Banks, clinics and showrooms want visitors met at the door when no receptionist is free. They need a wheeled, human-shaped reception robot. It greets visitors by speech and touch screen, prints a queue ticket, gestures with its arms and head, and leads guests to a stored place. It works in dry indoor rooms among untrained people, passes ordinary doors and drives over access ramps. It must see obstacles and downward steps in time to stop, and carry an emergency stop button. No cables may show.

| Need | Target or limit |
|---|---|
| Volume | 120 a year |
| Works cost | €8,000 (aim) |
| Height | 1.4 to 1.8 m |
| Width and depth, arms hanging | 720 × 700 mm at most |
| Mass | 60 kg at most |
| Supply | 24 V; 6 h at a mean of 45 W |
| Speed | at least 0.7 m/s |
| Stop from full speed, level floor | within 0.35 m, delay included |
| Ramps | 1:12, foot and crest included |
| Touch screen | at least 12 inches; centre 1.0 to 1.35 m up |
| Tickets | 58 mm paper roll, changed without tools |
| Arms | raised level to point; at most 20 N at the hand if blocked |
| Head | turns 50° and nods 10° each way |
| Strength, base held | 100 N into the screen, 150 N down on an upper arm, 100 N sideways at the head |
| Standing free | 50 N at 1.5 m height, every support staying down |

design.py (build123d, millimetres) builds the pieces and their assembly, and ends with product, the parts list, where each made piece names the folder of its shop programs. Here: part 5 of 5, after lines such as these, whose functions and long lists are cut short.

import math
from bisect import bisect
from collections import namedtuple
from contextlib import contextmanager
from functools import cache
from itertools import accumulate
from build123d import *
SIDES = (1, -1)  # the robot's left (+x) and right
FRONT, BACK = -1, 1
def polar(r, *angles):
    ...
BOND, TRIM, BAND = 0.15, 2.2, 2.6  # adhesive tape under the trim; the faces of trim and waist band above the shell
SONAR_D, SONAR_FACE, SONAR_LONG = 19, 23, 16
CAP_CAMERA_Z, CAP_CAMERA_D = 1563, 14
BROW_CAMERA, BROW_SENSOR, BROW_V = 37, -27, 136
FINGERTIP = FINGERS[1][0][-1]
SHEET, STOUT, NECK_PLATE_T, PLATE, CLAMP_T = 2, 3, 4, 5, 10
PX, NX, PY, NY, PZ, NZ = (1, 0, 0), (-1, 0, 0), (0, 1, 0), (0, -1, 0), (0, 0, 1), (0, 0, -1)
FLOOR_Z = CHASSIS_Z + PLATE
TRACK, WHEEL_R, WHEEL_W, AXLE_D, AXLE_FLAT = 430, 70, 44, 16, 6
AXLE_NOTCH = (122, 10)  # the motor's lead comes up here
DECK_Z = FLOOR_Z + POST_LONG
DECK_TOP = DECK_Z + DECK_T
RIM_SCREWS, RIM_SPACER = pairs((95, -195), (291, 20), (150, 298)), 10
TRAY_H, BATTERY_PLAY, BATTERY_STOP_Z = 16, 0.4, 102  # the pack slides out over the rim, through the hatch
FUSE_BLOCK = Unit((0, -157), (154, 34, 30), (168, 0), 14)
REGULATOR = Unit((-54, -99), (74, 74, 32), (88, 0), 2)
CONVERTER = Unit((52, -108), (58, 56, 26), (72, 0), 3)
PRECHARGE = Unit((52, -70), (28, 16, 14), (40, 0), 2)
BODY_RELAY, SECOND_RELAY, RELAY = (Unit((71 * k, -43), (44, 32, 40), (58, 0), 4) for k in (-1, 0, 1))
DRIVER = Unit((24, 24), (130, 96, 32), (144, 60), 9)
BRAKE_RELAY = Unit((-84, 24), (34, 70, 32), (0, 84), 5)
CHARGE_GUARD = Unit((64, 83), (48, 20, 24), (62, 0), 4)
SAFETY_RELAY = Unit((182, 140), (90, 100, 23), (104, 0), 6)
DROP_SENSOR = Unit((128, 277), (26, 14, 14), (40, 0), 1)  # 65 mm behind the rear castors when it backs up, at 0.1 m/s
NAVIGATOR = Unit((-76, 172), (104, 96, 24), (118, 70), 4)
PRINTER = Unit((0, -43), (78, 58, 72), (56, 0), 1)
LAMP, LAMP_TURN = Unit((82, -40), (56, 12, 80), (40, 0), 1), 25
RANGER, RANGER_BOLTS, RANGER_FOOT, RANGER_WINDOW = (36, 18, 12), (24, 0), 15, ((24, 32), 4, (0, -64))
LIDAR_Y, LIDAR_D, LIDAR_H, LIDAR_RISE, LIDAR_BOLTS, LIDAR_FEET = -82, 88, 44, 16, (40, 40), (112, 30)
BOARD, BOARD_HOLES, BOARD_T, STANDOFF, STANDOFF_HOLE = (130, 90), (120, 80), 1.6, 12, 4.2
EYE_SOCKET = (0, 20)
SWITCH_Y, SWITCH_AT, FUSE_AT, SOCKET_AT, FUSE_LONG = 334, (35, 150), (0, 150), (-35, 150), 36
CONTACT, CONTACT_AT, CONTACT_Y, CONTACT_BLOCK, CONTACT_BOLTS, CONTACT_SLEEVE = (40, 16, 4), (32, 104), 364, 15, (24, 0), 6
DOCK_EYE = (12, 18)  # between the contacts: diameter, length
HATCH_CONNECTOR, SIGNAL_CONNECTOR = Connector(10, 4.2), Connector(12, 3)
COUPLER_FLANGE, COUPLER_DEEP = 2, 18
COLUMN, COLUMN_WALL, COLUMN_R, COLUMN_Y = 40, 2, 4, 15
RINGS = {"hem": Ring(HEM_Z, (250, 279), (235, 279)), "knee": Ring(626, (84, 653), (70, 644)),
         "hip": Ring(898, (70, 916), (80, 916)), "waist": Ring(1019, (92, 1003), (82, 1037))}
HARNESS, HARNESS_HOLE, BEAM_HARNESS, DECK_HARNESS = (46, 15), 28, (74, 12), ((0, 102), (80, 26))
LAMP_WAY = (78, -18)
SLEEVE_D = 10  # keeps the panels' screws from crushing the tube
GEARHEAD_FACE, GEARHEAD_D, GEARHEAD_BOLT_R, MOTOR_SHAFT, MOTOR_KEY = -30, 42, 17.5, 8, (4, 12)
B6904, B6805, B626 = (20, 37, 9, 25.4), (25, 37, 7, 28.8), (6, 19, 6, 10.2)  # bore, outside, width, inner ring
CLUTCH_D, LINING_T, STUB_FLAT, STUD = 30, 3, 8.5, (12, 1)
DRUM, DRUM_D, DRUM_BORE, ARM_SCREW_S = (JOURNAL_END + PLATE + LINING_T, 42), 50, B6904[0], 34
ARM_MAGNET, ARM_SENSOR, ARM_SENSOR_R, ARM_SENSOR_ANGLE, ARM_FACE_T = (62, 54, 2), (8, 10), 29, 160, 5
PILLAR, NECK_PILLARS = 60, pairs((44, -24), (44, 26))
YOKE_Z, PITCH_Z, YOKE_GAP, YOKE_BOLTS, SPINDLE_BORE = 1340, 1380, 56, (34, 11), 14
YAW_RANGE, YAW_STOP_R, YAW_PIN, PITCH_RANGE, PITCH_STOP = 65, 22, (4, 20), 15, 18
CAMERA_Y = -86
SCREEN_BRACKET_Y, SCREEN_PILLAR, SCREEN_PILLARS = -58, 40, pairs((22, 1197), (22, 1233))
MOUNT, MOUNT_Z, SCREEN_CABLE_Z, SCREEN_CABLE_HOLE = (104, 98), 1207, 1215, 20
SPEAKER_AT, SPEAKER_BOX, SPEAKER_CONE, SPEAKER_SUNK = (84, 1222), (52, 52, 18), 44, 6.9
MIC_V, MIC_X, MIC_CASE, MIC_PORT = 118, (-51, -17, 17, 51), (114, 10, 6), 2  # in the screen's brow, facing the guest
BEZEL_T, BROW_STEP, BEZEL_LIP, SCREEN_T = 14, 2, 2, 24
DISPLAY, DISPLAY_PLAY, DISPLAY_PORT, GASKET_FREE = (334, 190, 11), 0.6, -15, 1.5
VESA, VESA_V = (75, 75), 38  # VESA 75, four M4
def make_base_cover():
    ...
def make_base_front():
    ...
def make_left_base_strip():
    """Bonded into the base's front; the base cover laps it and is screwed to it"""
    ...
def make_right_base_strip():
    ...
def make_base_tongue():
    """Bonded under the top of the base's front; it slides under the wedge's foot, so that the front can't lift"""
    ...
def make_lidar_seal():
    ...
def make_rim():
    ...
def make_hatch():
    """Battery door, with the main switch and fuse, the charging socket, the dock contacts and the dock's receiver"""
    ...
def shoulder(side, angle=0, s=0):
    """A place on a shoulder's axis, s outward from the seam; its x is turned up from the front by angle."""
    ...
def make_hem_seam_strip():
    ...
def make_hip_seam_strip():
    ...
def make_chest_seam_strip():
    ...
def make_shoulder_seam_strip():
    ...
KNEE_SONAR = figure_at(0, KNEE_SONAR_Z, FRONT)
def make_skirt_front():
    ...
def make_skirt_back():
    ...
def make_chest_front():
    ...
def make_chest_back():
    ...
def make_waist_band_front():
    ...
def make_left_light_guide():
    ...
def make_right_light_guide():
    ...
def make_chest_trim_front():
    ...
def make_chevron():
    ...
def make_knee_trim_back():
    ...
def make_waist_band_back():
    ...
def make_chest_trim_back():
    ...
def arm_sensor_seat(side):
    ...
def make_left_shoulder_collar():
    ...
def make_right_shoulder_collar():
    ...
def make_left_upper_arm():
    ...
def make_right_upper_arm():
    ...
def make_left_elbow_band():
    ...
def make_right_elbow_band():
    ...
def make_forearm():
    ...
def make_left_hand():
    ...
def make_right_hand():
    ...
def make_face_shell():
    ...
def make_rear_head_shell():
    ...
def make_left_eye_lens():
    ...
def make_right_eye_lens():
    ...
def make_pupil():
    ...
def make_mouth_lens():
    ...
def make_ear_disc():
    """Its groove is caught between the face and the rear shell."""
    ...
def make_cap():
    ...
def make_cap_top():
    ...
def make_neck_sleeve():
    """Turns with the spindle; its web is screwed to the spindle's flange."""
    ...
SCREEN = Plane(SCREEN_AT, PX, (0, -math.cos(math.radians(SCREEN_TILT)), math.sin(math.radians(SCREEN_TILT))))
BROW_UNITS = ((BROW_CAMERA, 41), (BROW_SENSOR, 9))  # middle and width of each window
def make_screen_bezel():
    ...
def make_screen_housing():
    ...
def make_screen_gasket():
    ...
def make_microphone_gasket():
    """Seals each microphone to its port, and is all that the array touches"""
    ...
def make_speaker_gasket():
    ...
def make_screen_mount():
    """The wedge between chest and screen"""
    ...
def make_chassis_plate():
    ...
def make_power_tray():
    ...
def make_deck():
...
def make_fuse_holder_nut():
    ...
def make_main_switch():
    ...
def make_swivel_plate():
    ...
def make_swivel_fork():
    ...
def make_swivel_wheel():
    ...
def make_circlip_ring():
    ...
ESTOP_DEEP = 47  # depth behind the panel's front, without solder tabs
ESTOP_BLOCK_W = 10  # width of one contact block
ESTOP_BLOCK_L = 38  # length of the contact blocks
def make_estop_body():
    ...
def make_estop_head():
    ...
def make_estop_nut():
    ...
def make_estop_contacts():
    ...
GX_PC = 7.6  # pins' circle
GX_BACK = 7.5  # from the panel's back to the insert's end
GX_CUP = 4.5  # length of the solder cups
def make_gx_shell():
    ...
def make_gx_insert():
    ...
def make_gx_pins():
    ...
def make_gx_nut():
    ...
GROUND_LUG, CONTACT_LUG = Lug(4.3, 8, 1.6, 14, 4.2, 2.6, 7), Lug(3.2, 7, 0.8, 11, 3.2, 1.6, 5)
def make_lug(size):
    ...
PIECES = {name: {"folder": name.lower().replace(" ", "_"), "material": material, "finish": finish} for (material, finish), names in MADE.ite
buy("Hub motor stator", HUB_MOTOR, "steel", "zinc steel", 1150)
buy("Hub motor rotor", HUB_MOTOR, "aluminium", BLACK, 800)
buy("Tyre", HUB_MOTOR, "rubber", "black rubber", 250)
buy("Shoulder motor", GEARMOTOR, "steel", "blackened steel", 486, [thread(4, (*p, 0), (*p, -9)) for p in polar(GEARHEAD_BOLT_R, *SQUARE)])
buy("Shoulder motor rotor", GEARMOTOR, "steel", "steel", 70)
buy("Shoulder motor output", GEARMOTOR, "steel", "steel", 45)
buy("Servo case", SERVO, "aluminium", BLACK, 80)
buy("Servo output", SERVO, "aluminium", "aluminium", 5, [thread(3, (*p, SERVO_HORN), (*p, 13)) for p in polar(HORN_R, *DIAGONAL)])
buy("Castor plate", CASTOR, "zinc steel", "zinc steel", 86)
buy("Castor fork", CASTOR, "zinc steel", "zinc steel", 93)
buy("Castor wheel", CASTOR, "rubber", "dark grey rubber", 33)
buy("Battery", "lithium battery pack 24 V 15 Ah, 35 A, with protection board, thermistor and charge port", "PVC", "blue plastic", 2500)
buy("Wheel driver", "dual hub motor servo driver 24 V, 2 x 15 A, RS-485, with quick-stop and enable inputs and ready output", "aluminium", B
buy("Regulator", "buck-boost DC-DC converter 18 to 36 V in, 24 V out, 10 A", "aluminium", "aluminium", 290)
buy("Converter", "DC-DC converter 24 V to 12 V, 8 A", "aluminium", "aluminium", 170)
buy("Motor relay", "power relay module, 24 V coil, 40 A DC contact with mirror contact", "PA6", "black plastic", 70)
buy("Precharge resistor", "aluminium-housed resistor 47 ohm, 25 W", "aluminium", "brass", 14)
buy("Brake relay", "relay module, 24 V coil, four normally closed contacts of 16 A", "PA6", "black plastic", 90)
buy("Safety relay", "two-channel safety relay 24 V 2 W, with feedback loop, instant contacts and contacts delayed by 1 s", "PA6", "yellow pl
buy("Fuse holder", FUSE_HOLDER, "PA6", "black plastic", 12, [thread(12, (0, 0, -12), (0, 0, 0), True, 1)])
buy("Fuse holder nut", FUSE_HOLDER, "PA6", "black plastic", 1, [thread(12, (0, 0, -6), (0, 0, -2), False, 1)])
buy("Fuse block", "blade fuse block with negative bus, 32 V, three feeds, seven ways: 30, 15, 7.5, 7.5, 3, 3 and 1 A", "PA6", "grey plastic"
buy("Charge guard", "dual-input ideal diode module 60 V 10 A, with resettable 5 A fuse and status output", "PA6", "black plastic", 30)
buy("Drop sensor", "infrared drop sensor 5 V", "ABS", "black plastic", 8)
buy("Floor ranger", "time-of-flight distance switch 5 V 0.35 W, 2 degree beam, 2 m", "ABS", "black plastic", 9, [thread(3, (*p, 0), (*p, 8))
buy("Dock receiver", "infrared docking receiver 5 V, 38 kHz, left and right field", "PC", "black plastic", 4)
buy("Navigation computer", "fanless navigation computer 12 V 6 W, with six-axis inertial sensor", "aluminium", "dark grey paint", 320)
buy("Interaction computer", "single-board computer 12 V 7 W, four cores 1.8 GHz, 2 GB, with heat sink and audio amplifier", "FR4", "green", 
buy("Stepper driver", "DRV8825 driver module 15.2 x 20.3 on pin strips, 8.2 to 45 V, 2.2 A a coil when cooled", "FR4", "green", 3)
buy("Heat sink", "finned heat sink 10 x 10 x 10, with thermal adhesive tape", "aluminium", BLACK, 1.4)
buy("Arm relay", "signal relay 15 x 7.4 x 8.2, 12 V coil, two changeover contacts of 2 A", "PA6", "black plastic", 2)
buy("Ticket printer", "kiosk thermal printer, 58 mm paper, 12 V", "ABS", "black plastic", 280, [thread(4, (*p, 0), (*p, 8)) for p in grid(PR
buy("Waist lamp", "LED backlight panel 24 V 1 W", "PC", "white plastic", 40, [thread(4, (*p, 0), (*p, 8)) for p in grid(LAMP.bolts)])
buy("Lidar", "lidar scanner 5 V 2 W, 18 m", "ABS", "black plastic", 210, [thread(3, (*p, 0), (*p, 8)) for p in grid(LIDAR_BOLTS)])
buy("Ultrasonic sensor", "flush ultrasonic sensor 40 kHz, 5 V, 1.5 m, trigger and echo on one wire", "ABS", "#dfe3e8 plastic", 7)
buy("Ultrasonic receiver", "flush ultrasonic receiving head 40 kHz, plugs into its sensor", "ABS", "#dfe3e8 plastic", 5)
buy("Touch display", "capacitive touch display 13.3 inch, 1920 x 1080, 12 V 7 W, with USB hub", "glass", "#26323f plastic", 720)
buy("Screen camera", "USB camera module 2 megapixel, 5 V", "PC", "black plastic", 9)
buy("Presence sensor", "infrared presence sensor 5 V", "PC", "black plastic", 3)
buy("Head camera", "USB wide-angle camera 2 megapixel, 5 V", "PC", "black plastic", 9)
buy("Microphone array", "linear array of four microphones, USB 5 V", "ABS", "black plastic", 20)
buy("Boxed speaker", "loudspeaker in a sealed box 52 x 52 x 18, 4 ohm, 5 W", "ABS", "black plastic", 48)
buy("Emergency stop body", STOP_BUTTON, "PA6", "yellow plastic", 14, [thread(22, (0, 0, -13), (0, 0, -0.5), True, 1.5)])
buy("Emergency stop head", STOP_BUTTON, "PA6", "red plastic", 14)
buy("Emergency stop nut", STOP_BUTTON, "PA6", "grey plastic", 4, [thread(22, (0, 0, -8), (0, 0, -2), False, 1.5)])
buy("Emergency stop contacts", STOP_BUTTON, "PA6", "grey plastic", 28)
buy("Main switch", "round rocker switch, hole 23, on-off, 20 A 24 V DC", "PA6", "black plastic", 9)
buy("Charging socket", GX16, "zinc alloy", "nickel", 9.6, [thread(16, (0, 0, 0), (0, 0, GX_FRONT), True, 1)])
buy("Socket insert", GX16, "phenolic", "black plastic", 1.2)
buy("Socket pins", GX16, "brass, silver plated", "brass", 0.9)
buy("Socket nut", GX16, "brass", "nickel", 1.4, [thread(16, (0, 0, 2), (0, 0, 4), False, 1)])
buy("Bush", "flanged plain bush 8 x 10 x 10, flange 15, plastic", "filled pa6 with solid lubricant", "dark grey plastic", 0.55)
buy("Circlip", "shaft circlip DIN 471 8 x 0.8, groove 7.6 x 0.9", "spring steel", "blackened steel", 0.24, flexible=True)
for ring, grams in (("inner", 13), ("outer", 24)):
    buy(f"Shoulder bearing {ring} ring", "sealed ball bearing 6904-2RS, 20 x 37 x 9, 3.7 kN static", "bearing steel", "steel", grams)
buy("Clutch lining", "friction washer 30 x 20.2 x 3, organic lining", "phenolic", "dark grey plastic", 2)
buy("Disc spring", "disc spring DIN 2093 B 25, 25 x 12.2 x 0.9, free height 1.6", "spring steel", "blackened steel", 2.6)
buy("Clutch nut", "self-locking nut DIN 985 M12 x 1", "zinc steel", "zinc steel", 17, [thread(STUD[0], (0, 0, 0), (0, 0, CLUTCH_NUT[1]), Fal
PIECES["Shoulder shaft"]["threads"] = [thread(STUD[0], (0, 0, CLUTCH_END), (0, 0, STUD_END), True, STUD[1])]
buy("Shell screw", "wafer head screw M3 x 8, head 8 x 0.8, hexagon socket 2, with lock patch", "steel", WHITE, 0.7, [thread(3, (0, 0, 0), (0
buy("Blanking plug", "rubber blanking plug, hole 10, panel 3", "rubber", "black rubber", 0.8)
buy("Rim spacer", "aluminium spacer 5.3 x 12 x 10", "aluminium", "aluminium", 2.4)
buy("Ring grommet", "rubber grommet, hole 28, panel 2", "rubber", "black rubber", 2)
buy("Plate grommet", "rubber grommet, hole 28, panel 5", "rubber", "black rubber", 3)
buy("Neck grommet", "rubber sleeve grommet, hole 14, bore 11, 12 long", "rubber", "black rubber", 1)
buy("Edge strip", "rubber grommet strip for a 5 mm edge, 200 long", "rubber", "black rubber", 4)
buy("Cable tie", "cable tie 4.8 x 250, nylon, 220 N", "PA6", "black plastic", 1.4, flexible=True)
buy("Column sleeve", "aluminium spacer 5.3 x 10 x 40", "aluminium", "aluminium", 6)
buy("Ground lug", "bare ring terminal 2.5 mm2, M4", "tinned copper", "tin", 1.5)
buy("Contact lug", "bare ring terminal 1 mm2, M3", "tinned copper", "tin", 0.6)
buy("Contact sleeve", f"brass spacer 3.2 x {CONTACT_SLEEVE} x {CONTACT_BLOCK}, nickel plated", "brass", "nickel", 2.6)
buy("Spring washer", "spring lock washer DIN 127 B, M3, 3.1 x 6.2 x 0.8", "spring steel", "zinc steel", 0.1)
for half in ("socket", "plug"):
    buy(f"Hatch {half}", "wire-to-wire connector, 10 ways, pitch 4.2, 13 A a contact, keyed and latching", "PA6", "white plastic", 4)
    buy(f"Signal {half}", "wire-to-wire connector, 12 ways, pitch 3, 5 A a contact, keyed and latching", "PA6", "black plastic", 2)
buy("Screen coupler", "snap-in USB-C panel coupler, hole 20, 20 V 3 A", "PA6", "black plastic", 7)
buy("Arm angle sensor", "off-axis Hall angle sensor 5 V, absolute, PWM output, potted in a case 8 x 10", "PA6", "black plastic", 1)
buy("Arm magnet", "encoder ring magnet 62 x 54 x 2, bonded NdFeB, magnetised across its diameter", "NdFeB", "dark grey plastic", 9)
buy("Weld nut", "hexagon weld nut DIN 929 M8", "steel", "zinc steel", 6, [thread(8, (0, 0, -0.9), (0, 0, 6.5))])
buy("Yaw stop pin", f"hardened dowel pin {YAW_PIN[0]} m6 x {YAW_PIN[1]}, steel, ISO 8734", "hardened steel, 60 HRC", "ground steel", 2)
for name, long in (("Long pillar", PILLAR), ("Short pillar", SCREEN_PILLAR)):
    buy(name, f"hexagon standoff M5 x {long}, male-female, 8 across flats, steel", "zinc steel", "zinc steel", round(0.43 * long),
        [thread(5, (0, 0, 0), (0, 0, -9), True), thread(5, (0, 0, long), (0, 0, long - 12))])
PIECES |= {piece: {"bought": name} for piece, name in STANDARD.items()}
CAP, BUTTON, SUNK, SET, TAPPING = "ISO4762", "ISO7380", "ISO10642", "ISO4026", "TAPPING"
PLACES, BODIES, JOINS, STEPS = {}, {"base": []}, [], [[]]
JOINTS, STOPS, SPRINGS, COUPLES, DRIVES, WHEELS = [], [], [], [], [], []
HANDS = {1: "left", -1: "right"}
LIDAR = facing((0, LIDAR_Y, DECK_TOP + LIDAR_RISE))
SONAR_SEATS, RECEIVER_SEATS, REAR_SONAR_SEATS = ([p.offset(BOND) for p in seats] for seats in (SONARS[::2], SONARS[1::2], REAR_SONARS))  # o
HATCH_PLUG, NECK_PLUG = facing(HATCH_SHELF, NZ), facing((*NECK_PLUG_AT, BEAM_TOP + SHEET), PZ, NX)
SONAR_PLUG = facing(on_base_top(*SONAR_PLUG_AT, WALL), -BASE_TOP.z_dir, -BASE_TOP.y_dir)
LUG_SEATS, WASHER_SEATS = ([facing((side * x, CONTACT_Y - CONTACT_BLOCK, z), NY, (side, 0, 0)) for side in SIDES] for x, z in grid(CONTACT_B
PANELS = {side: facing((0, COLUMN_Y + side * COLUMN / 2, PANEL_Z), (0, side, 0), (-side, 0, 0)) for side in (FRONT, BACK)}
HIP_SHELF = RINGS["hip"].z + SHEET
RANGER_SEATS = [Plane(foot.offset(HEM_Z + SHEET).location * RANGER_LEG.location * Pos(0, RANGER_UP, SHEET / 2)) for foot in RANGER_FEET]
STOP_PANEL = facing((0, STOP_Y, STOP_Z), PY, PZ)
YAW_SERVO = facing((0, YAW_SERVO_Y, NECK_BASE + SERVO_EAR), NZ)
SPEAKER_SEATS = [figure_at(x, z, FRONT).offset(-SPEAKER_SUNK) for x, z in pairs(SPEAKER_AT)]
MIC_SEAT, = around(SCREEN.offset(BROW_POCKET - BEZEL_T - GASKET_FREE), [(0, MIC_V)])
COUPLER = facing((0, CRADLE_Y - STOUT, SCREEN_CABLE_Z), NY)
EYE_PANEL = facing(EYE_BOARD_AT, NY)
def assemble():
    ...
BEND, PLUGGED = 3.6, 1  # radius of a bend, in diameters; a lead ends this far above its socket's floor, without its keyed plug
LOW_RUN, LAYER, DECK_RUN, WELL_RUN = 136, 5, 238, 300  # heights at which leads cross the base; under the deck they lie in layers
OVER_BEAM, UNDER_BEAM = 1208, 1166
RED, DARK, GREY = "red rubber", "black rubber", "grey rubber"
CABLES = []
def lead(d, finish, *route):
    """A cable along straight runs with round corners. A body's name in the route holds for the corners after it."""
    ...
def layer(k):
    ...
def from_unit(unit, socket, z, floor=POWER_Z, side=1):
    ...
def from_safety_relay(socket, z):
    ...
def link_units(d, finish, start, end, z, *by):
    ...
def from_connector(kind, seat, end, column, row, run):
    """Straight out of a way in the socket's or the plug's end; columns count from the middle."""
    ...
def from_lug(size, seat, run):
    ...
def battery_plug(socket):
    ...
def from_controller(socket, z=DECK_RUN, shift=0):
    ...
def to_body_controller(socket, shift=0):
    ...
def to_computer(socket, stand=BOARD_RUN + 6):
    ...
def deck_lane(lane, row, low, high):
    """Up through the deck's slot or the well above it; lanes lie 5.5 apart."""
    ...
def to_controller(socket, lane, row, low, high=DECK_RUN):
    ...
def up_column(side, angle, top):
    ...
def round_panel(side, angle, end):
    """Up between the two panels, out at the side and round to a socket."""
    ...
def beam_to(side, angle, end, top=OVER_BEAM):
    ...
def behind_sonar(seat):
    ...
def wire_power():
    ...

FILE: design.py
def wire_hatch():
    """The hatch is drawn 120 mm out on its leads' bights, and unplugged at its connector and at the pack."""
    def into(column, row, run):
        return from_connector(HATCH_CONNECTOR, HATCH_PLUG, SOCKET_END, column, row, run)[::-1]

    def bight(column, z):
        start, corner = from_connector(HATCH_CONNECTOR, HATCH_PLUG, PLUG_END, column, 0.5, 37 - 3 * column)
        return [start, corner, (corner.X, corner.Y - 14, z), (corner.X, 262, z), (30, 262, z), (30, 215, z)]

    fuse, switch = ([Vector(x + side * apart, SWITCH_Y - deep, z) for side in SIDES] for (x, z), apart, deep in ((FUSE_AT, 3, FUSE_LONG + 3), (SWITCH_AT, 3.5, 22)))
    plug, tab, low = battery_plug("logic"), Vector(0, 0, 3), BATTERY_STOP_Z - 4
    lead(3.6, RED, plug, (plug.X, 301, plug.Z), (46, 301, plug.Z), (46, 301, low), (fuse[0].X, fuse[0].Y, low), fuse[0] - tab)
    lead(3.6, RED, fuse[1] + tab, fuse[1] + tab * 6, switch[1] + tab * 6, switch[1] + tab)
    end = into(2, 0.5, 12)  # two ways side by side
    lead(3.6, RED, switch[0] - tab, (switch[0].X, switch[0].Y, end[0].Z), *end)
    for row, (side, finish) in enumerate(zip(SIDES, (RED, DARK))):
        pin, end = Vector(SOCKET_AT[0] + side * GX_PC / 2, SWITCH_Y - SHEET - GX_BACK - GX_CUP, SOCKET_AT[1]), into(1, row, 10)
        lead(2, finish, pin, (pin.X, 308 + 2 * side, pin.Z), (end[0].X + 3 * row, 308 + 2 * side, 137 - 4 * row), (end[0].X + 3 * row, end[0].Y, 137 - 4 * row), *into(1, row, 10 + 3 * row))
        start, corner = from_lug(CONTACT_LUG, LUG_SEATS[row], 10)
        across = [(corner.X, 326, low), (34, 326, low)] if side < 0 else []
        lead(2, finish, start, corner, *across, *into(0, row, 64 - 31 * row))
    y, z = CONTACT_Y - DOCK_EYE[1], CONTACT_AT[1]
    lead(2.5, GREY, (0, y, z), (0, y - 11, z), (22, y - 11, low), *into(-1.5, 0.5, 21))
    lead(3.6, RED, *bight(2, layer(7)), (-48, 130, layer(7)), (-48, 60, layer(7)), *from_unit(FUSE_BLOCK, 10, layer(7))[::-1])
    for column, socket, k in ((1, 1, 8), (0, 2, 9)):
        lead(3.5, DARK, *bight(column, layer(k)), *from_unit(CHARGE_GUARD, socket, layer(k))[::-1])
    lead(2.5, GREY, *bight(-1.5, layer(10)), *to_controller("dock", -1, 1, layer(10)))


def wire_stop_circuit():
    lead(3, DARK, *from_safety_relay(5, layer(6)), *to_controller("stop", 4, 1, layer(6), DECK_RUN + 12))
    lead(2.5, DARK, *from_unit(BRAKE_RELAY, 4, layer(6)), *to_controller("coil", 0, 1, layer(6), DECK_RUN + 10))
    for socket, end, k, by in ((0, (RELAY, 2), 2, (100, 0)), (1, (BODY_RELAY, 1), 4, (130, 70)), (2, (DRIVER, 6), 1, (130, 84))):
        lead(3, DARK, *from_safety_relay(socket, layer(k)), (*by, layer(k)), *from_unit(*end, layer(k))[::-1])
    for d, socket, end, k, *by in ((2.5, 0, (SECOND_RELAY, 0), 3), (4, 2, (DRIVER, 1), 1, (-50, 34)), (2.5, 1, (DRIVER, 4), 3, (-20, 12)), (4, 3, (DRIVER, 7), 2, (20, 46))):
        link_units(d, DARK, (BRAKE_RELAY, socket), end, layer(k), *by)
    for side in SIDES:
        for channel, block_side in enumerate(SIDES):
            terminal, angle = STOP_PANEL.from_local_coords((block_side * ESTOP_BLOCK_W / 2, side * (ESTOP_BLOCK_L / 2 - 5), 8 - ESTOP_DEEP)), 180 - 25 * channel
            run = layer(7) + 2 * side
            end = [Vector(p) + Vector(-2 * side, 0, 0) for p in from_safety_relay(3 + channel, run)[::-1]]
            lead(2, "yellow rubber", terminal, (side * 42, terminal.Y, terminal.Z), *up_column(side, angle, terminal.Z)[::-1], *deck_lane(side * (4 + channel / 2), 0, WELL_RUN, run), *end)

def wire_base():
    for k, side in enumerate(SIDES):
        axle, corner = side * (TRACK / 2 + AXLE_END), side * (AXLE_NOTCH[0] + 8)
        lead(5, DARK, "swing arms", (axle, 0, WHEEL_R), (corner, 0, WHEEL_R), (corner, 0, LOW_RUN), "base", (DRIVER.at[0] + side * 80, 2, LOW_RUN), *from_unit(DRIVER, 8 - 8 * k, LOW_RUN)[::-1])
        lead(2.5, GREY, *from_unit(DROP_SENSOR, 0, layer(10), FLOOR_Z, side), (side * 120, 200, layer(10)), *to_controller(f"drop {k + 1}", 2 * side, 1, layer(10), DECK_RUN + 6))
        top = [RANGER_SEATS[k].from_local_coords((0, RANGER[1] / 2 + up, RANGER[2] / 2)) for up in (0, 18)]
        lead(2.5, GREY, *top, (side * 62, 70, WELL_RUN), *from_controller(f"drop {k + 3}", WELL_RUN - 20)[::-1])
        over = DECK_RUN + 17
        lead(2.5, GREY, *behind_sonar(REAR_SONAR_SEATS[k]), (side * 72, 260, DECK_Z - 12), (side * 72, 256, DECK_TOP + 14), (side * 72, 214, over), *from_controller(f"sonar {k + 4}", over)[::-1])
    for k, (sensor, receiver) in enumerate(zip(SONAR_SEATS, RECEIVER_SEATS)):
        lead(2, GREY, *(seat.from_local_coords((0, -4, -SONAR_LONG - s)) for seat, s in ((sensor, 0), (sensor, 10), (receiver, 10), (receiver, 0))))
        socket, corner = from_connector(SIGNAL_CONNECTOR, SONAR_PLUG, SOCKET_END, 2 - 2 * k, 0.5, 12 + 4 * k)
        lead(2.5, GREY, *behind_sonar(sensor), (corner.X, corner.Y, DECK_Z), corner, socket)
        run = DECK_TOP + 5 + 2.8 * k  # a bight on the deck lets the base's front come out far enough to be unplugged
        lead(2.5, GREY, *from_connector(SIGNAL_CONNECTOR, SONAR_PLUG, PLUG_END, 2 - 2 * k, 0.5, 8),
             *((x, y, run) for x, y in ((76, -88), (160, -20), (140, 6), (72, -44), (72, 70))), (62 + 5 * k, 112, DECK_RUN - 6), *from_controller(f"sonar {k + 1}", DECK_RUN - 6)[::-1])
    lead(2.5, GREY, *(KNEE_SONAR.offset(TRIM - SONAR_LONG - s).origin for s in (0, 25)), (34, -12, 480), (34, 50, WELL_RUN), (34, 50, DECK_RUN), *from_controller("sonar 6")[::-1])
    lead(3, GREY, *from_unit(DRIVER, 5, layer(3)), *to_controller("bus 3", 5, -1, layer(3)))
    lead(3, GREY, *from_unit(NAVIGATOR, 3, DECK_RUN + 14, DECK_TOP), *from_controller("bus 1", DECK_RUN + 14)[::-1])
    lead(3.5, DARK, LIDAR.offset(PLUGGED).origin, (0, LIDAR_Y, layer(9)), *deck_lane(-5, 1, layer(9), DECK_RUN + 6), *from_unit(NAVIGATOR, 1, DECK_RUN + 6, DECK_TOP)[::-1])


def wire_body():
    lead(4.4, "blue rubber", *from_unit(NAVIGATOR, 2, DECK_RUN + 6, DECK_TOP), *deck_lane(-3, -1, DECK_RUN + 6, WELL_RUN), *round_panel(1, 240, to_computer("network")))
    lead(3, GREY, *from_controller("bus 2", DECK_RUN + 4), *deck_lane(-1, -3, DECK_RUN + 4, WELL_RUN), *round_panel(-1, 0, to_body_controller("bus")))
    lead(4, DARK, from_unit(PRINTER, 0, 0, HIP_SHELF)[0], *to_computer("printer", PANELS[FRONT].origin.Y - STANDOFF - BOARD_T - PRINTER.at[1]))
    for k, side in enumerate(SIDES, 1):
        lead(2.5, DARK, *from_unit(LAMP, 0, 992, HIP_SHELF, side), *((side * LAMP_WAY[0], LAMP_WAY[1], RINGS["waist"].z + z) for z in (-8, 14)),
             (side * 56, 56, RINGS["waist"].z + 14), *to_body_controller(f"lamp {k}"))
        for d, name, shift, angle in ((3.5, "stepper", -5, 300), (2.5, "encoder", 5, 0)):
            socket = shoulder(side, 180, GEARHEAD_FACE).from_local_coords(MOTOR_SOCKET) + Vector(0, 0, shift)
            lead(d, DARK, socket, (socket.X, 46 + shift, socket.Z), (side * BEAM_HARNESS[0], 46 + shift, OVER_BEAM), *beam_to(side, angle, to_body_controller(f"{name} {k}")))
        sensor = [arm_sensor_seat(side).from_local_coords((out, 0, -ARM_SENSOR[1] - s)) for out, s in ((0, 0), (0, 4), (13, 14), (13, 40))]
        lead(2, GREY, *sensor, (side * 96, 40, sensor[-1].Z), (side * 96, 40, OVER_BEAM + 6), *beam_to(side, 120, to_body_controller(f"arm {k}"), OVER_BEAM + 6))
        plug = SPEAKER_SEATS[k - 1].from_local_coords((0, -12, -SPEAKER_BOX[2]))
        lead(2.5, DARK, plug, (plug.X, -20, plug.Z), *beam_to(side, 240, to_computer(f"speaker {k}"), plug.Z))


def wire_screen_and_head():
    board_y, behind = PANELS[FRONT].origin.Y - STANDOFF - BOARD_T, -BEZEL_T - 2.8
    entry = SCREEN.from_local_coords((0, VESA_V + 6, behind))
    front, back = (COUPLER.offset(s).origin for s in (COUPLER_FLANGE, -COUPLER_DEEP))
    bight = [(0, y, z) for y, z in ((-138, entry.Z), (-138, 1170), (-115, 1170), (-115, SCREEN_CABLE_Z))]
    lead(3, DARK, SCREEN.from_local_coords((0, DISPLAY_PORT, behind)), entry, *bight, front)
    lead(3, DARK, back, (0, -68, SCREEN_CABLE_Z), *to_computer("display", board_y + 68))
    for x, _ in BROW_UNITS:
        lead(0.6, GREY, *(SCREEN.from_local_coords(p) for p in ((x, BROW_V - 3, -BEZEL_T), (x, BROW_V - 3, behind), (x / 2, 100, behind), (x / 2, DISPLAY_PORT, behind))))  # flexible strips
    lead(0.6, GREY, MIC_SEAT.from_local_coords((-24, 0, -MIC_CASE[2])), *(SCREEN.from_local_coords((-24, v, behind)) for v in (MIC_V, DISPLAY_PORT)))
    socket = YAW_SERVO.from_local_coords(SERVO_SOCKET)
    lead(2.5, DARK, socket, (socket.X, 25, socket.Z), (-48, 25, socket.Z), (-60, 56, socket.Z), (-60, 56, OVER_BEAM + 6), *beam_to(-1, 180, to_body_controller("servo 2"), OVER_BEAM + 6))
    ends = (PITCH_SERVO.from_local_coords(SERVO_SOCKET), EYE_PANEL.from_local_coords((*EYE_SOCKET, -PLUGGED)), Vector(0, CAMERA_Y + 6, CAP_CAMERA_Z))
    for end, column, (x, y) in zip(ends, (-2, 0, 2), polar(3, 210, 90, 330)):  # they twist in the hollow spindle, and have a bight behind the pitch axis
        plug, corner = from_connector(SIGNAL_CONNECTOR, NECK_PLUG, PLUG_END, column, 0.5, 18 - 2 * column)
        run = OVER_BEAM - 3 * column
        lead(2.5, DARK, "head", end, (3 * x, 46, end.Z), (2 * x, 46, PITCH_Z - 9), "neck", (2 * x, 22, YOKE_Z + 12), (x, y, YOKE_Z + 12), "base", (x, y, run), corner, plug)
    for column, name in ((-2, "servo 1"), (0, "eyes")):
        socket, corner = from_connector(SIGNAL_CONNECTOR, NECK_PLUG, SOCKET_END, column, 0.5, 38)
        lead(2.5, DARK, socket, corner, (corner.X, corner.Y, UNDER_BEAM), *to_body_controller(name))
    socket, corner = from_connector(SIGNAL_CONNECTOR, NECK_PLUG, SOCKET_END, 2, 0.5, 40)
    lead(2.5, DARK, socket, corner, *beam_to(-1, 60, to_computer("camera"), OVER_BEAM - 10))


def harness():
    wire_power()
    wire_hatch()
    wire_stop_circuit()
    wire_base()
    wire_body()
    wire_screen_and_head()
    return CABLES


def placed(name, piece):
    return [place * piece for place in PLACES[name]]


if __name__ == "__main__":
    assemble()
    assembly = Compound(children=[
        *placed("Chassis plate", make_chassis_plate()),  # Chassis plate
        *placed("Clinch nut M6", make_clinch_nut(6)),  # Clinch nut M6
        *placed("Castor plate", make_swivel_plate()),  # Castor plate
        *placed("Castor fork", make_swivel_fork()),  # Castor fork
        *placed("Castor wheel", make_swivel_wheel()),  # Castor wheel
        *placed("Button screw M6x12 with lock patch", make_screw(BUTTON, 6, 12)),  # Button screw M6x12 with lock patch
        *placed("Swing arm", make_swing_arm()),  # Swing arm
        *placed("Bush", make_bush()),  # Bush
        *placed("Pivot fork", make_pivot_fork()),  # Pivot fork
        *placed("Pivot pin", make_pivot_pin()),  # Pivot pin
        *placed("Circlip", make_circlip_ring()),  # Circlip
        *placed("Spring seat", make_spring_seat()),  # Spring seat
        *placed("Cap screw M5x14 with lock patch", make_screw(CAP, 5, 14)),  # Cap screw M5x14 with lock patch
        *placed("Hub motor stator", make_hub_motor_stator()),  # Hub motor stator
        *placed("Hub motor rotor", make_hub_motor_rotor()),  # Hub motor rotor
        *placed("Tyre", make_tyre()),  # Tyre
        *placed("Axle clamp", make_axle_clamp()),  # Axle clamp
        *placed("Anti roll bar", make_anti_roll_bar()),  # Anti roll bar
        *placed("Button screw M6x25 with lock patch", make_screw(BUTTON, 6, 25)),  # Button screw M6x25 with lock patch
        *placed("Suspension spring", make_suspension_spring()),  # Suspension spring
        *placed("Power tray", make_power_tray()),  # Power tray
        *placed("Regulator", make_unit(REGULATOR, fins=True)),  # Regulator
        *placed("Wheel driver", make_unit(DRIVER, fins=True)),  # Wheel driver
        *placed("Converter", make_unit(CONVERTER, fins=True)),  # Converter
        *placed("Motor relay", make_unit(RELAY)),  # Motor relay
        *placed("Precharge resistor", make_unit(PRECHARGE)),  # Precharge resistor
        *placed("Brake relay", make_unit(BRAKE_RELAY)),  # Brake relay
        *placed("Safety relay", make_unit(SAFETY_RELAY)),  # Safety relay
        *placed("Charge guard", make_unit(CHARGE_GUARD)),  # Charge guard
        *placed("Fuse block", make_unit(FUSE_BLOCK)),  # Fuse block
        *placed("Drop sensor", make_unit(DROP_SENSOR)),  # Drop sensor
        *placed("Cap screw M4x8 with lock patch", make_screw(CAP, 4, 8)),  # Cap screw M4x8 with lock patch
        *placed("Ground lug", make_lug(GROUND_LUG)),  # Ground lug
        *placed("Hatch bracket", make_hatch_bracket()),  # Hatch bracket
        *placed("Clinch nut M4", make_clinch_nut(4)),  # Clinch nut M4
        *placed("Battery tray", make_battery_tray()),  # Battery tray
        *placed("Battery strap", make_battery_strap()),  # Battery strap
        *placed("Battery pad", make_battery_pad()),  # Battery pad
        *placed("Cap screw M5x10 with lock patch", make_screw(CAP, 5, 10)),  # Cap screw M5x10 with lock patch
        *placed("Deck post", make_deck_post()),  # Deck post
        *placed("Button screw M6x16 with lock patch", make_screw(BUTTON, 6, 16)),  # Button screw M6x16 with lock patch
        *placed("Rim spacer", tube(12, 5.3, RIM_SPACER)),  # Rim spacer
        *placed("Rim", make_rim()),  # Rim
        *placed("Button screw M5x20 with lock patch", make_screw(BUTTON, 5, 20)),  # Button screw M5x20 with lock patch
        *placed("Deck", make_deck()),  # Deck
        *placed("Weld nut", make_weld_nut()),  # Weld nut
        *placed("Plate grommet", make_grommet(PLATE)),  # Plate grommet
        *placed("Edge strip", make_edge_strip()),  # Edge strip
        *placed("Board standoff", tube(STANDOFF_HOLE, 3, STANDOFF)),  # Board standoff
        *placed("Cap screw M5x12 with lock patch", make_screw(CAP, 5, 12)),  # Cap screw M5x12 with lock patch
        *placed("Lidar bracket", make_lidar_bracket()),  # Lidar bracket
        *placed("Lidar", make_lidar()),  # Lidar
        *placed("Cap screw M3x8 with lock patch", make_screw(CAP, 3, 8)),  # Cap screw M3x8 with lock patch
        *placed("Navigation computer", make_unit(NAVIGATOR, fins=True)),  # Navigation computer
        *placed("Chassis controller", make_chassis_controller()),  # Chassis controller
        *placed("Cap screw M3x6 with lock patch", make_screw(CAP, 3, 6)),  # Cap screw M3x6 with lock patch
        *placed("Long pillar", make_pillar(PILLAR)),  # Long pillar
        *placed("Cover post", make_cover_post()),  # Cover post
        *placed("Washer M5", tube(10, 5.3, WASHER_T[5])),  # Washer M5
        *placed("Base cover", make_base_cover()),  # Base cover
        *placed("Base front", make_base_front()),  # Base front
        *placed("Left base strip", make_left_base_strip()),  # Left base strip
        *placed("Right base strip", make_right_base_strip()),  # Right base strip
        *placed("Base tongue", make_base_tongue()),  # Base tongue
        *placed("Signal socket", make_connector_socket(SIGNAL_CONNECTOR)),  # Signal socket
        *placed("Signal plug", make_connector_plug(SIGNAL_CONNECTOR)),  # Signal plug
        *placed("Ultrasonic sensor", make_ultrasonic_sensor()),  # Ultrasonic sensor
        *placed("Ultrasonic receiver", make_ultrasonic_sensor()),  # Ultrasonic receiver
        *placed("Blanking plug", make_blanking_plug()),  # Blanking plug
        *placed("Lidar seal", make_lidar_seal()),  # Lidar seal
        *placed("Hem plate", make_hem_plate()),  # Hem plate
        *placed("Ranger bracket", make_ranger_bracket()),  # Ranger bracket
        *placed("Floor ranger", make_floor_ranger()),  # Floor ranger
        *placed("Clinch nut M3", make_clinch_nut(3)),  # Clinch nut M3
        *placed("Column", make_column()),  # Column
        *placed("Knee bracket", make_knee_bracket()),  # Knee bracket
        *placed("Hip bracket", make_hip_bracket()),  # Hip bracket
        *placed("Waist bracket", make_waist_bracket()),  # Waist bracket
        *placed("Column foot", make_column_foot()),  # Column foot
        *placed("Column head", make_column_head()),  # Column head
        *placed("Ring grommet", make_grommet(SHEET)),  # Ring grommet
        *placed("Cap screw M8x16 with lock patch", make_screw(CAP, 8, 16)),  # Cap screw M8x16 with lock patch
        *placed("Cable tie", make_cable_tie()),  # Cable tie
        *placed("Ticket printer", make_ticket_printer()),  # Ticket printer
        *placed("Waist lamp", make_tapped_unit(LAMP)),  # Waist lamp
        *placed("Column sleeve", tube(SLEEVE_D, 5.3, COLUMN)),  # Column sleeve
        *placed("Board panel", make_board_panel()),  # Board panel
        *placed("Clinch nut M5", make_clinch_nut(5)),  # Clinch nut M5
        *placed("Cap screw M5x50 with lock patch", make_screw(CAP, 5, 50)),  # Cap screw M5x50 with lock patch
        *placed("Interaction computer", make_interaction_computer()),  # Interaction computer
        *placed("Body controller", make_body_controller()),  # Body controller
        *placed("Stepper driver", make_stepper_driver()),  # Stepper driver
        *placed("Heat sink", make_heat_sink()),  # Heat sink
        *placed("Arm relay", make_arm_relay()),  # Arm relay
        *placed("Shoulder beam", make_shoulder_beam()),  # Shoulder beam
        *placed("Screen bracket", make_screen_bracket()),  # Screen bracket
        *placed("Short pillar", make_pillar(SCREEN_PILLAR)),  # Short pillar
        *placed("Lock nut", make_lock_nut()),  # Lock nut
        *placed("Speaker gasket", make_speaker_gasket()),  # Speaker gasket
        *placed("Boxed speaker", make_boxed_speaker()),  # Boxed speaker
        *placed("Microphone array", make_microphone_array()),  # Microphone array
        *placed("Microphone gasket", make_microphone_gasket()),  # Microphone gasket
        *placed("Chest stay", make_chest_stay()),  # Chest stay
        *placed("Stop bracket", make_stop_bracket()),  # Stop bracket
        *placed("Emergency stop body", make_estop_body()),  # Emergency stop body
        *placed("Emergency stop head", make_estop_head()),  # Emergency stop head
        *placed("Emergency stop nut", make_estop_nut()),  # Emergency stop nut
        *placed("Emergency stop contacts", make_estop_contacts()),  # Emergency stop contacts
        *placed("Shoulder motor", make_shoulder_motor()),  # Shoulder motor
        *placed("Shoulder motor rotor", make_shoulder_motor_rotor()),  # Shoulder motor rotor
        *placed("Shoulder motor output", make_shoulder_motor_output()),  # Shoulder motor output
        *placed("Shoulder shaft", make_shoulder_shaft()),  # Shoulder shaft
        *placed("Motor plate", make_motor_plate()),  # Motor plate
        *placed("Countersunk screw M4x10", make_screw(SUNK, 4, 10)),  # Countersunk screw M4x10
        *placed("Shoulder spacer", make_shoulder_spacer()),  # Shoulder spacer
        *placed("Shoulder bearing inner ring", make_inner_ring(*B6904)),  # Shoulder bearing inner ring
        *placed("Shoulder bearing outer ring", make_outer_ring(*B6904)),  # Shoulder bearing outer ring
        *placed("Shoulder housing", make_shoulder_housing()),  # Shoulder housing
        *placed("Cap screw M4x16 with lock patch", make_screw(CAP, 4, 16)),  # Cap screw M4x16 with lock patch
        *placed("Neck spindle", make_neck_spindle()),  # Neck spindle
        *placed("Neck housing", make_neck_housing()),  # Neck housing
        *placed("Neck bearing inner ring", make_inner_ring(*B6805)),  # Neck bearing inner ring
        *placed("Neck bearing outer ring", make_outer_ring(*B6805)),  # Neck bearing outer ring
        *placed("Neck spacer", make_neck_spacer()),  # Neck spacer
        *placed("Neck plate", make_neck_plate()),  # Neck plate
        *placed("Yaw gear", make_yaw_gear()),  # Yaw gear
        *placed("Set screw M4x12 with lock patch", make_screw(SET, 4, 12)),  # Set screw M4x12 with lock patch
        *placed("Yaw stop pin", make_dowel(*YAW_PIN)),  # Yaw stop pin
        *placed("Neck grommet", make_neck_grommet()),  # Neck grommet
        *placed("Servo case", make_servo_case()),  # Servo case
        *placed("Servo output", make_servo_output()),  # Servo output
        *placed("Yaw pinion", make_yaw_pinion()),  # Yaw pinion
        *placed("Cap screw M3x10 with lock patch", make_screw(CAP, 3, 10)),  # Cap screw M3x10 with lock patch
        *placed("Skirt front", make_skirt_front()),  # Skirt front
        *placed("Hem seam strip", make_hem_seam_strip()),  # Hem seam strip
        *placed("Hip seam strip", make_hip_seam_strip()),  # Hip seam strip
        *placed("Chest seam strip", make_chest_seam_strip()),  # Chest seam strip
        *placed("Shoulder seam strip", make_shoulder_seam_strip()),  # Shoulder seam strip
        *placed("Shell screw", make_screw("WAFER", 3, 8)),  # Shell screw
        *placed("Chest front", make_chest_front()),  # Chest front
        *placed("Chevron", make_chevron()),  # Chevron
        *placed("Chest trim front", make_chest_trim_front()),  # Chest trim front
        *placed("Screen cradle", make_screen_cradle()),  # Screen cradle
        *placed("Screen coupler", make_screen_coupler()),  # Screen coupler
        *placed("Screen mount", make_screen_mount()),  # Screen mount
        *placed("Insert M4", make_insert(4, 8)),  # Insert M4
        *placed("Screen housing", make_screen_housing()),  # Screen housing
        *placed("Cap screw M4x10 with lock patch", make_screw(CAP, 4, 10)),  # Cap screw M4x10 with lock patch
        *placed("Screen bezel", make_screen_bezel()),  # Screen bezel
        *placed("Insert M3", make_insert(3, 6)),  # Insert M3
        *placed("Screen gasket", make_screen_gasket()),  # Screen gasket
        *placed("Touch display", make_touch_display()),  # Touch display
        *placed("Screen camera", make_brow_unit(BROW_UNITS[0][1])),  # Screen camera
        *placed("Presence sensor", make_brow_unit(BROW_UNITS[1][1])),  # Presence sensor
        *placed("Button screw M3x16 with lock patch", make_screw(BUTTON, 3, 16)),  # Button screw M3x16 with lock patch
        *placed("Left shoulder collar", make_left_shoulder_collar()),  # Left shoulder collar
        *placed("Arm angle sensor", make_arm_angle_sensor()),  # Arm angle sensor
        *placed("Arm magnet", tube(*ARM_MAGNET)),  # Arm magnet
        *placed("Cap screw M3x16 with lock patch", make_screw(CAP, 3, 16)),  # Cap screw M3x16 with lock patch
        *placed("Clutch plate", make_clutch_plate()),  # Clutch plate
        *placed("Clutch lining", tube(CLUTCH_D, DRUM_BORE + 0.2, LINING_T)),  # Clutch lining
        *placed("Arm flange", make_arm_flange()),  # Arm flange
        *placed("Disc spring", make_disc_spring()),  # Disc spring
        *placed("Clutch nut", make_clutch_nut()),  # Clutch nut
        *placed("Button screw M4x10 with lock patch", make_screw(BUTTON, 4, 10)),  # Button screw M4x10 with lock patch
        *placed("Forearm", make_forearm()),  # Forearm
        *placed("Left hand", make_left_hand()),  # Left hand
        *placed("Tapping screw 2.9x13", make_screw(TAPPING, 2.9, 13)),  # Tapping screw 2.9x13
        *placed("Left elbow band", make_left_elbow_band()),  # Left elbow band
        *placed("Left upper arm", make_left_upper_arm()),  # Left upper arm
        *placed("Countersunk screw M3x12", make_screw(SUNK, 3, 12)),  # Countersunk screw M3x12
        *placed("Cap screw M4x14 with lock patch", make_screw(CAP, 4, 14)),  # Cap screw M4x14 with lock patch
        *placed("Right shoulder collar", make_right_shoulder_collar()),  # Right shoulder collar
        *placed("Right hand", make_right_hand()),  # Right hand
        *placed("Right elbow band", make_right_elbow_band()),  # Right elbow band
        *placed("Right upper arm", make_right_upper_arm()),  # Right upper arm
        *placed("Neck sleeve", make_neck_sleeve()),  # Neck sleeve
        *placed("Pitch yoke", make_pitch_yoke()),  # Pitch yoke
        *placed("Head frame", make_head_frame()),  # Head frame
        *placed("Tapping screw 2.9x9.5", make_screw(TAPPING, 2.9, 9.5)),  # Tapping screw 2.9x9.5
        *placed("Idler bearing inner ring", make_inner_ring(*B626)),  # Idler bearing inner ring
        *placed("Idler bearing outer ring", make_outer_ring(*B626)),  # Idler bearing outer ring
        *placed("Idler pin", make_idler_pin()),  # Idler pin
        *placed("Face shell", make_face_shell()),  # Face shell
        *placed("Left eye lens", make_left_eye_lens()),  # Left eye lens
        *placed("Pupil", make_pupil()),  # Pupil
        *placed("Right eye lens", make_right_eye_lens()),  # Right eye lens
        *placed("Mouth lens", make_mouth_lens()),  # Mouth lens
        *placed("Eye light board", make_eye_light_board()),  # Eye light board
        *placed("Ear disc", make_ear_disc()),  # Ear disc
        *placed("Rear head shell", make_rear_head_shell()),  # Rear head shell
        *placed("Cap", make_cap()),  # Cap
        *placed("Cap top", make_cap_top()),  # Cap top
        *placed("Head camera", make_head_camera()),  # Head camera
        *placed("Shell magnet", make_magnet(3)),  # Shell magnet
        *placed("Waist band front", make_waist_band_front()),  # Waist band front
        *placed("Left light guide", make_left_light_guide()),  # Left light guide
        *placed("Right light guide", make_right_light_guide()),  # Right light guide
        *placed("Band magnet", make_magnet(1)),  # Band magnet
        *placed("Skirt back", make_skirt_back()),  # Skirt back
        *placed("Chest back", make_chest_back()),  # Chest back
        *placed("Knee trim back", make_knee_trim_back()),  # Knee trim back
        *placed("Waist band back", make_waist_band_back()),  # Waist band back
        *placed("Chest trim back", make_chest_trim_back()),  # Chest trim back
        *placed("Battery", make_battery()),  # Battery
        *placed("Battery stop", make_battery_stop()),  # Battery stop
        *placed("Hatch", make_hatch()),  # Hatch
        *placed("Main switch", make_main_switch()),  # Main switch
        *placed("Charging socket", make_gx_shell()),  # Charging socket
        *placed("Socket insert", make_gx_insert()),  # Socket insert
        *placed("Socket pins", make_gx_pins()),  # Socket pins
        *placed("Socket nut", make_gx_nut()),  # Socket nut
        *placed("Fuse holder", make_fuse_holder()),  # Fuse holder
        *placed("Fuse holder nut", make_fuse_holder_nut()),  # Fuse holder nut
        *placed("Dock receiver", make_dock_receiver()),  # Dock receiver
        *placed("Dock contact", make_dock_contact()),  # Dock contact
        *placed("Contact sleeve", tube(CONTACT_SLEEVE, 3.2, CONTACT_BLOCK)),  # Contact sleeve
        *placed("Contact lug", make_lug(CONTACT_LUG)),  # Contact lug
        *placed("Spring washer", make_spring_washer()),  # Spring washer
        *placed("Cap screw M3x20 with lock patch", make_screw(CAP, 3, 20)),  # Cap screw M3x20 with lock patch
        *placed("Washer M3", tube(7, 3.2, WASHER_T[3])),  # Washer M3
        *placed("Hatch socket", make_connector_socket(HATCH_CONNECTOR)),  # Hatch socket
        *placed("Hatch plug", make_connector_plug(HATCH_CONNECTOR)),  # Hatch plug
    ])

    # Rails
    #   24 V battery, 15 Ah, 35 A: minus to the fuse block's negative bus, which is tied to the chassis at one lug.
    #   Switched pack, 21 to 29.4 V, 14 A peak, 2.5 mm2: plus through the 20 A fuse and the main switch in the hatch, and two ways of its connector, to the fuse block;
    #     from there to the converter (7.5 A fuse), the regulator (15 A) and the chassis controller's pack input (1 A).
    #   24 V logic, regulated, 1 A: regulator through the block to both controllers (3 A each), which make their own 5 V. The safety relay and all coils
    #     hang on the chassis controller, eyes and lamps on the body controller.
    #   24 V arms and head, regulated, 6 A peak (4 x 1.5), 1.5 mm2 out and back: regulator through a 7.5 A fuse of the block and the body relay to the body controller.
    #   Wheels, pack voltage, 22 A peak (2 x 11), 4 mm2: plus through the block's 30 A fuse and two motor relays in series to the wheel driver, with its own return.
    #     The second relay closes once its resistor has charged the rail.
    #   12 V, 8 A: converter to both computers; printer, display, cameras, microphones, speakers and lidar hang on the computers.
    #   Charging, 29.4 V 2 A: socket and dock contacts through a diode each in the charge guard to the pack's charge port, so that neither makes the other live.
    #     The guard's status output bars driving while a charger is on.
    # Stop
    #   Both NC contacts of the button go to the safety relay. Its instant contacts drop the body relay, which cuts arms and head at once, and make
    #     the wheel driver brake at 1.5 m/s2 (0.21 m from 0.8 m/s); after 1 s its delayed contacts drop both of the wheels' relays.
    #   On the body controller, a relay for each arm shorts both windings of its stepper through normally closed contacts. Its 12 V coil hangs on the arms' rail
    #     through a 12 V Zener diode, and so lets go while the driver, which is proof against shorted outputs, still holds the arm.
    #   The brake relay shorts the hub motors' windings whenever it drops. Its coil hangs on the second relay's, in series with the driver's ready output,
    #     and the same line enables the driver: a stop, a controller's reset, a driver fault, a blown 30 A fuse and switching off all brake the wheels.
    #   Shorted, it can be pushed slowly, and creeps at about 0.15 m/s on a 1:12 ramp. No axis has a friction brake, no unit a fan.
    #   A welded contact shows in the mirror contact or in the rail's voltage, and bars the restart. The wheel driver also brakes when the bus falls silent.
    # Loads
    #   Hub motors (4.2 A rated, 11 A peak each) and their encoders: wheel driver, through the axles.
    #   Shoulder steppers (1.5 A) and their encoders: drivers and inputs of the body controller. Two more inputs read the arms' angle sensors:
    #     a slipped clutch shows at once, and no arm is run against a stop to find its zero.
    #   Yaw and pitch servos (1.5 A peak each): the body controller's servo ports, each with a 2 A fuse; the pitch lead runs through the neck spindle.
    #   Eye board and waist lamps: switched outputs of the body controller.
    #   Six ultrasonic sensors, fired in turn, two floor rangers, two drop sensors at the tail and the dock receiver: a pin each of the chassis controller.
    #   One RS-485 bus links navigation computer, wheel driver and both controllers; Ethernet links the two computers.
    #     The body controller terminates the bus and biases it to idle.
    # Plugs: on each controller, one series and pin count has one pin-out
    #   Both: logic supply JST VH 2, 5 V sensors XH 3, RS-485 PH 3.
    #   Chassis controller: relay coils XH 2, dock receiver XH 4, safety relay XH 5, pack and charger voltage PH 2.
    #   Body controller: motor supply VH 3 with its middle way empty, eyes and lamps XH 2, steppers XH 4, servos PH 4.
    product = {
        "name": "Wheeled reception and guide robot",
        "yearly": 120,
        "cables": harness(),
        "pieces": PIECES,
        "bodies": BODIES,
        "joins": JOINS,
        "joints": JOINTS,
        "stops": STOPS,
        "springs": SPRINGS,
        "couples": COUPLES,
        "drives": DRIVES,
        "tools": [{"on": f"{HANDS[side].title()} hand-1", "at": [side * FINGERTIP[0], *FINGERTIP[1:]], "payload_kg": 0} for side in SIDES],  # the arms only gesture
        "rolls": {"along": NY, "wheels": WHEELS},
        "order": STEPS[0],
        "show": [
            {"move": {"roll": 300}, "seconds": 1.2},
            {"move": {"head pitch": 14, "right shoulder": 40, "left shoulder": 40}, "seconds": 1},
            {"move": {"head pitch": -8, "right shoulder": 88, "left shoulder": 0, "head yaw": -45}, "seconds": 1.2},
            {"move": {"head pitch": 0, "right shoulder": 0, "left shoulder": 80, "head yaw": 50}, "seconds": 2},
            {"move": {"left shoulder": 0, "head yaw": 0, "roll": 700}, "seconds": 1.8}],
        "spec": {"size": [640, 612, 1604], "grams": 45000,
                 "volts": 24, "watts": 45, "run_hours": 6,  # the mean of standing and driving
                 "loads": [{"on": "Touch display-1", "newtons": 100, "way": -SCREEN.z_dir}, {"on": "Left upper arm-1", "newtons": 150, "way": NZ},
                           {"on": "Head frame-1", "newtons": 100, "way": PX}]},
    }
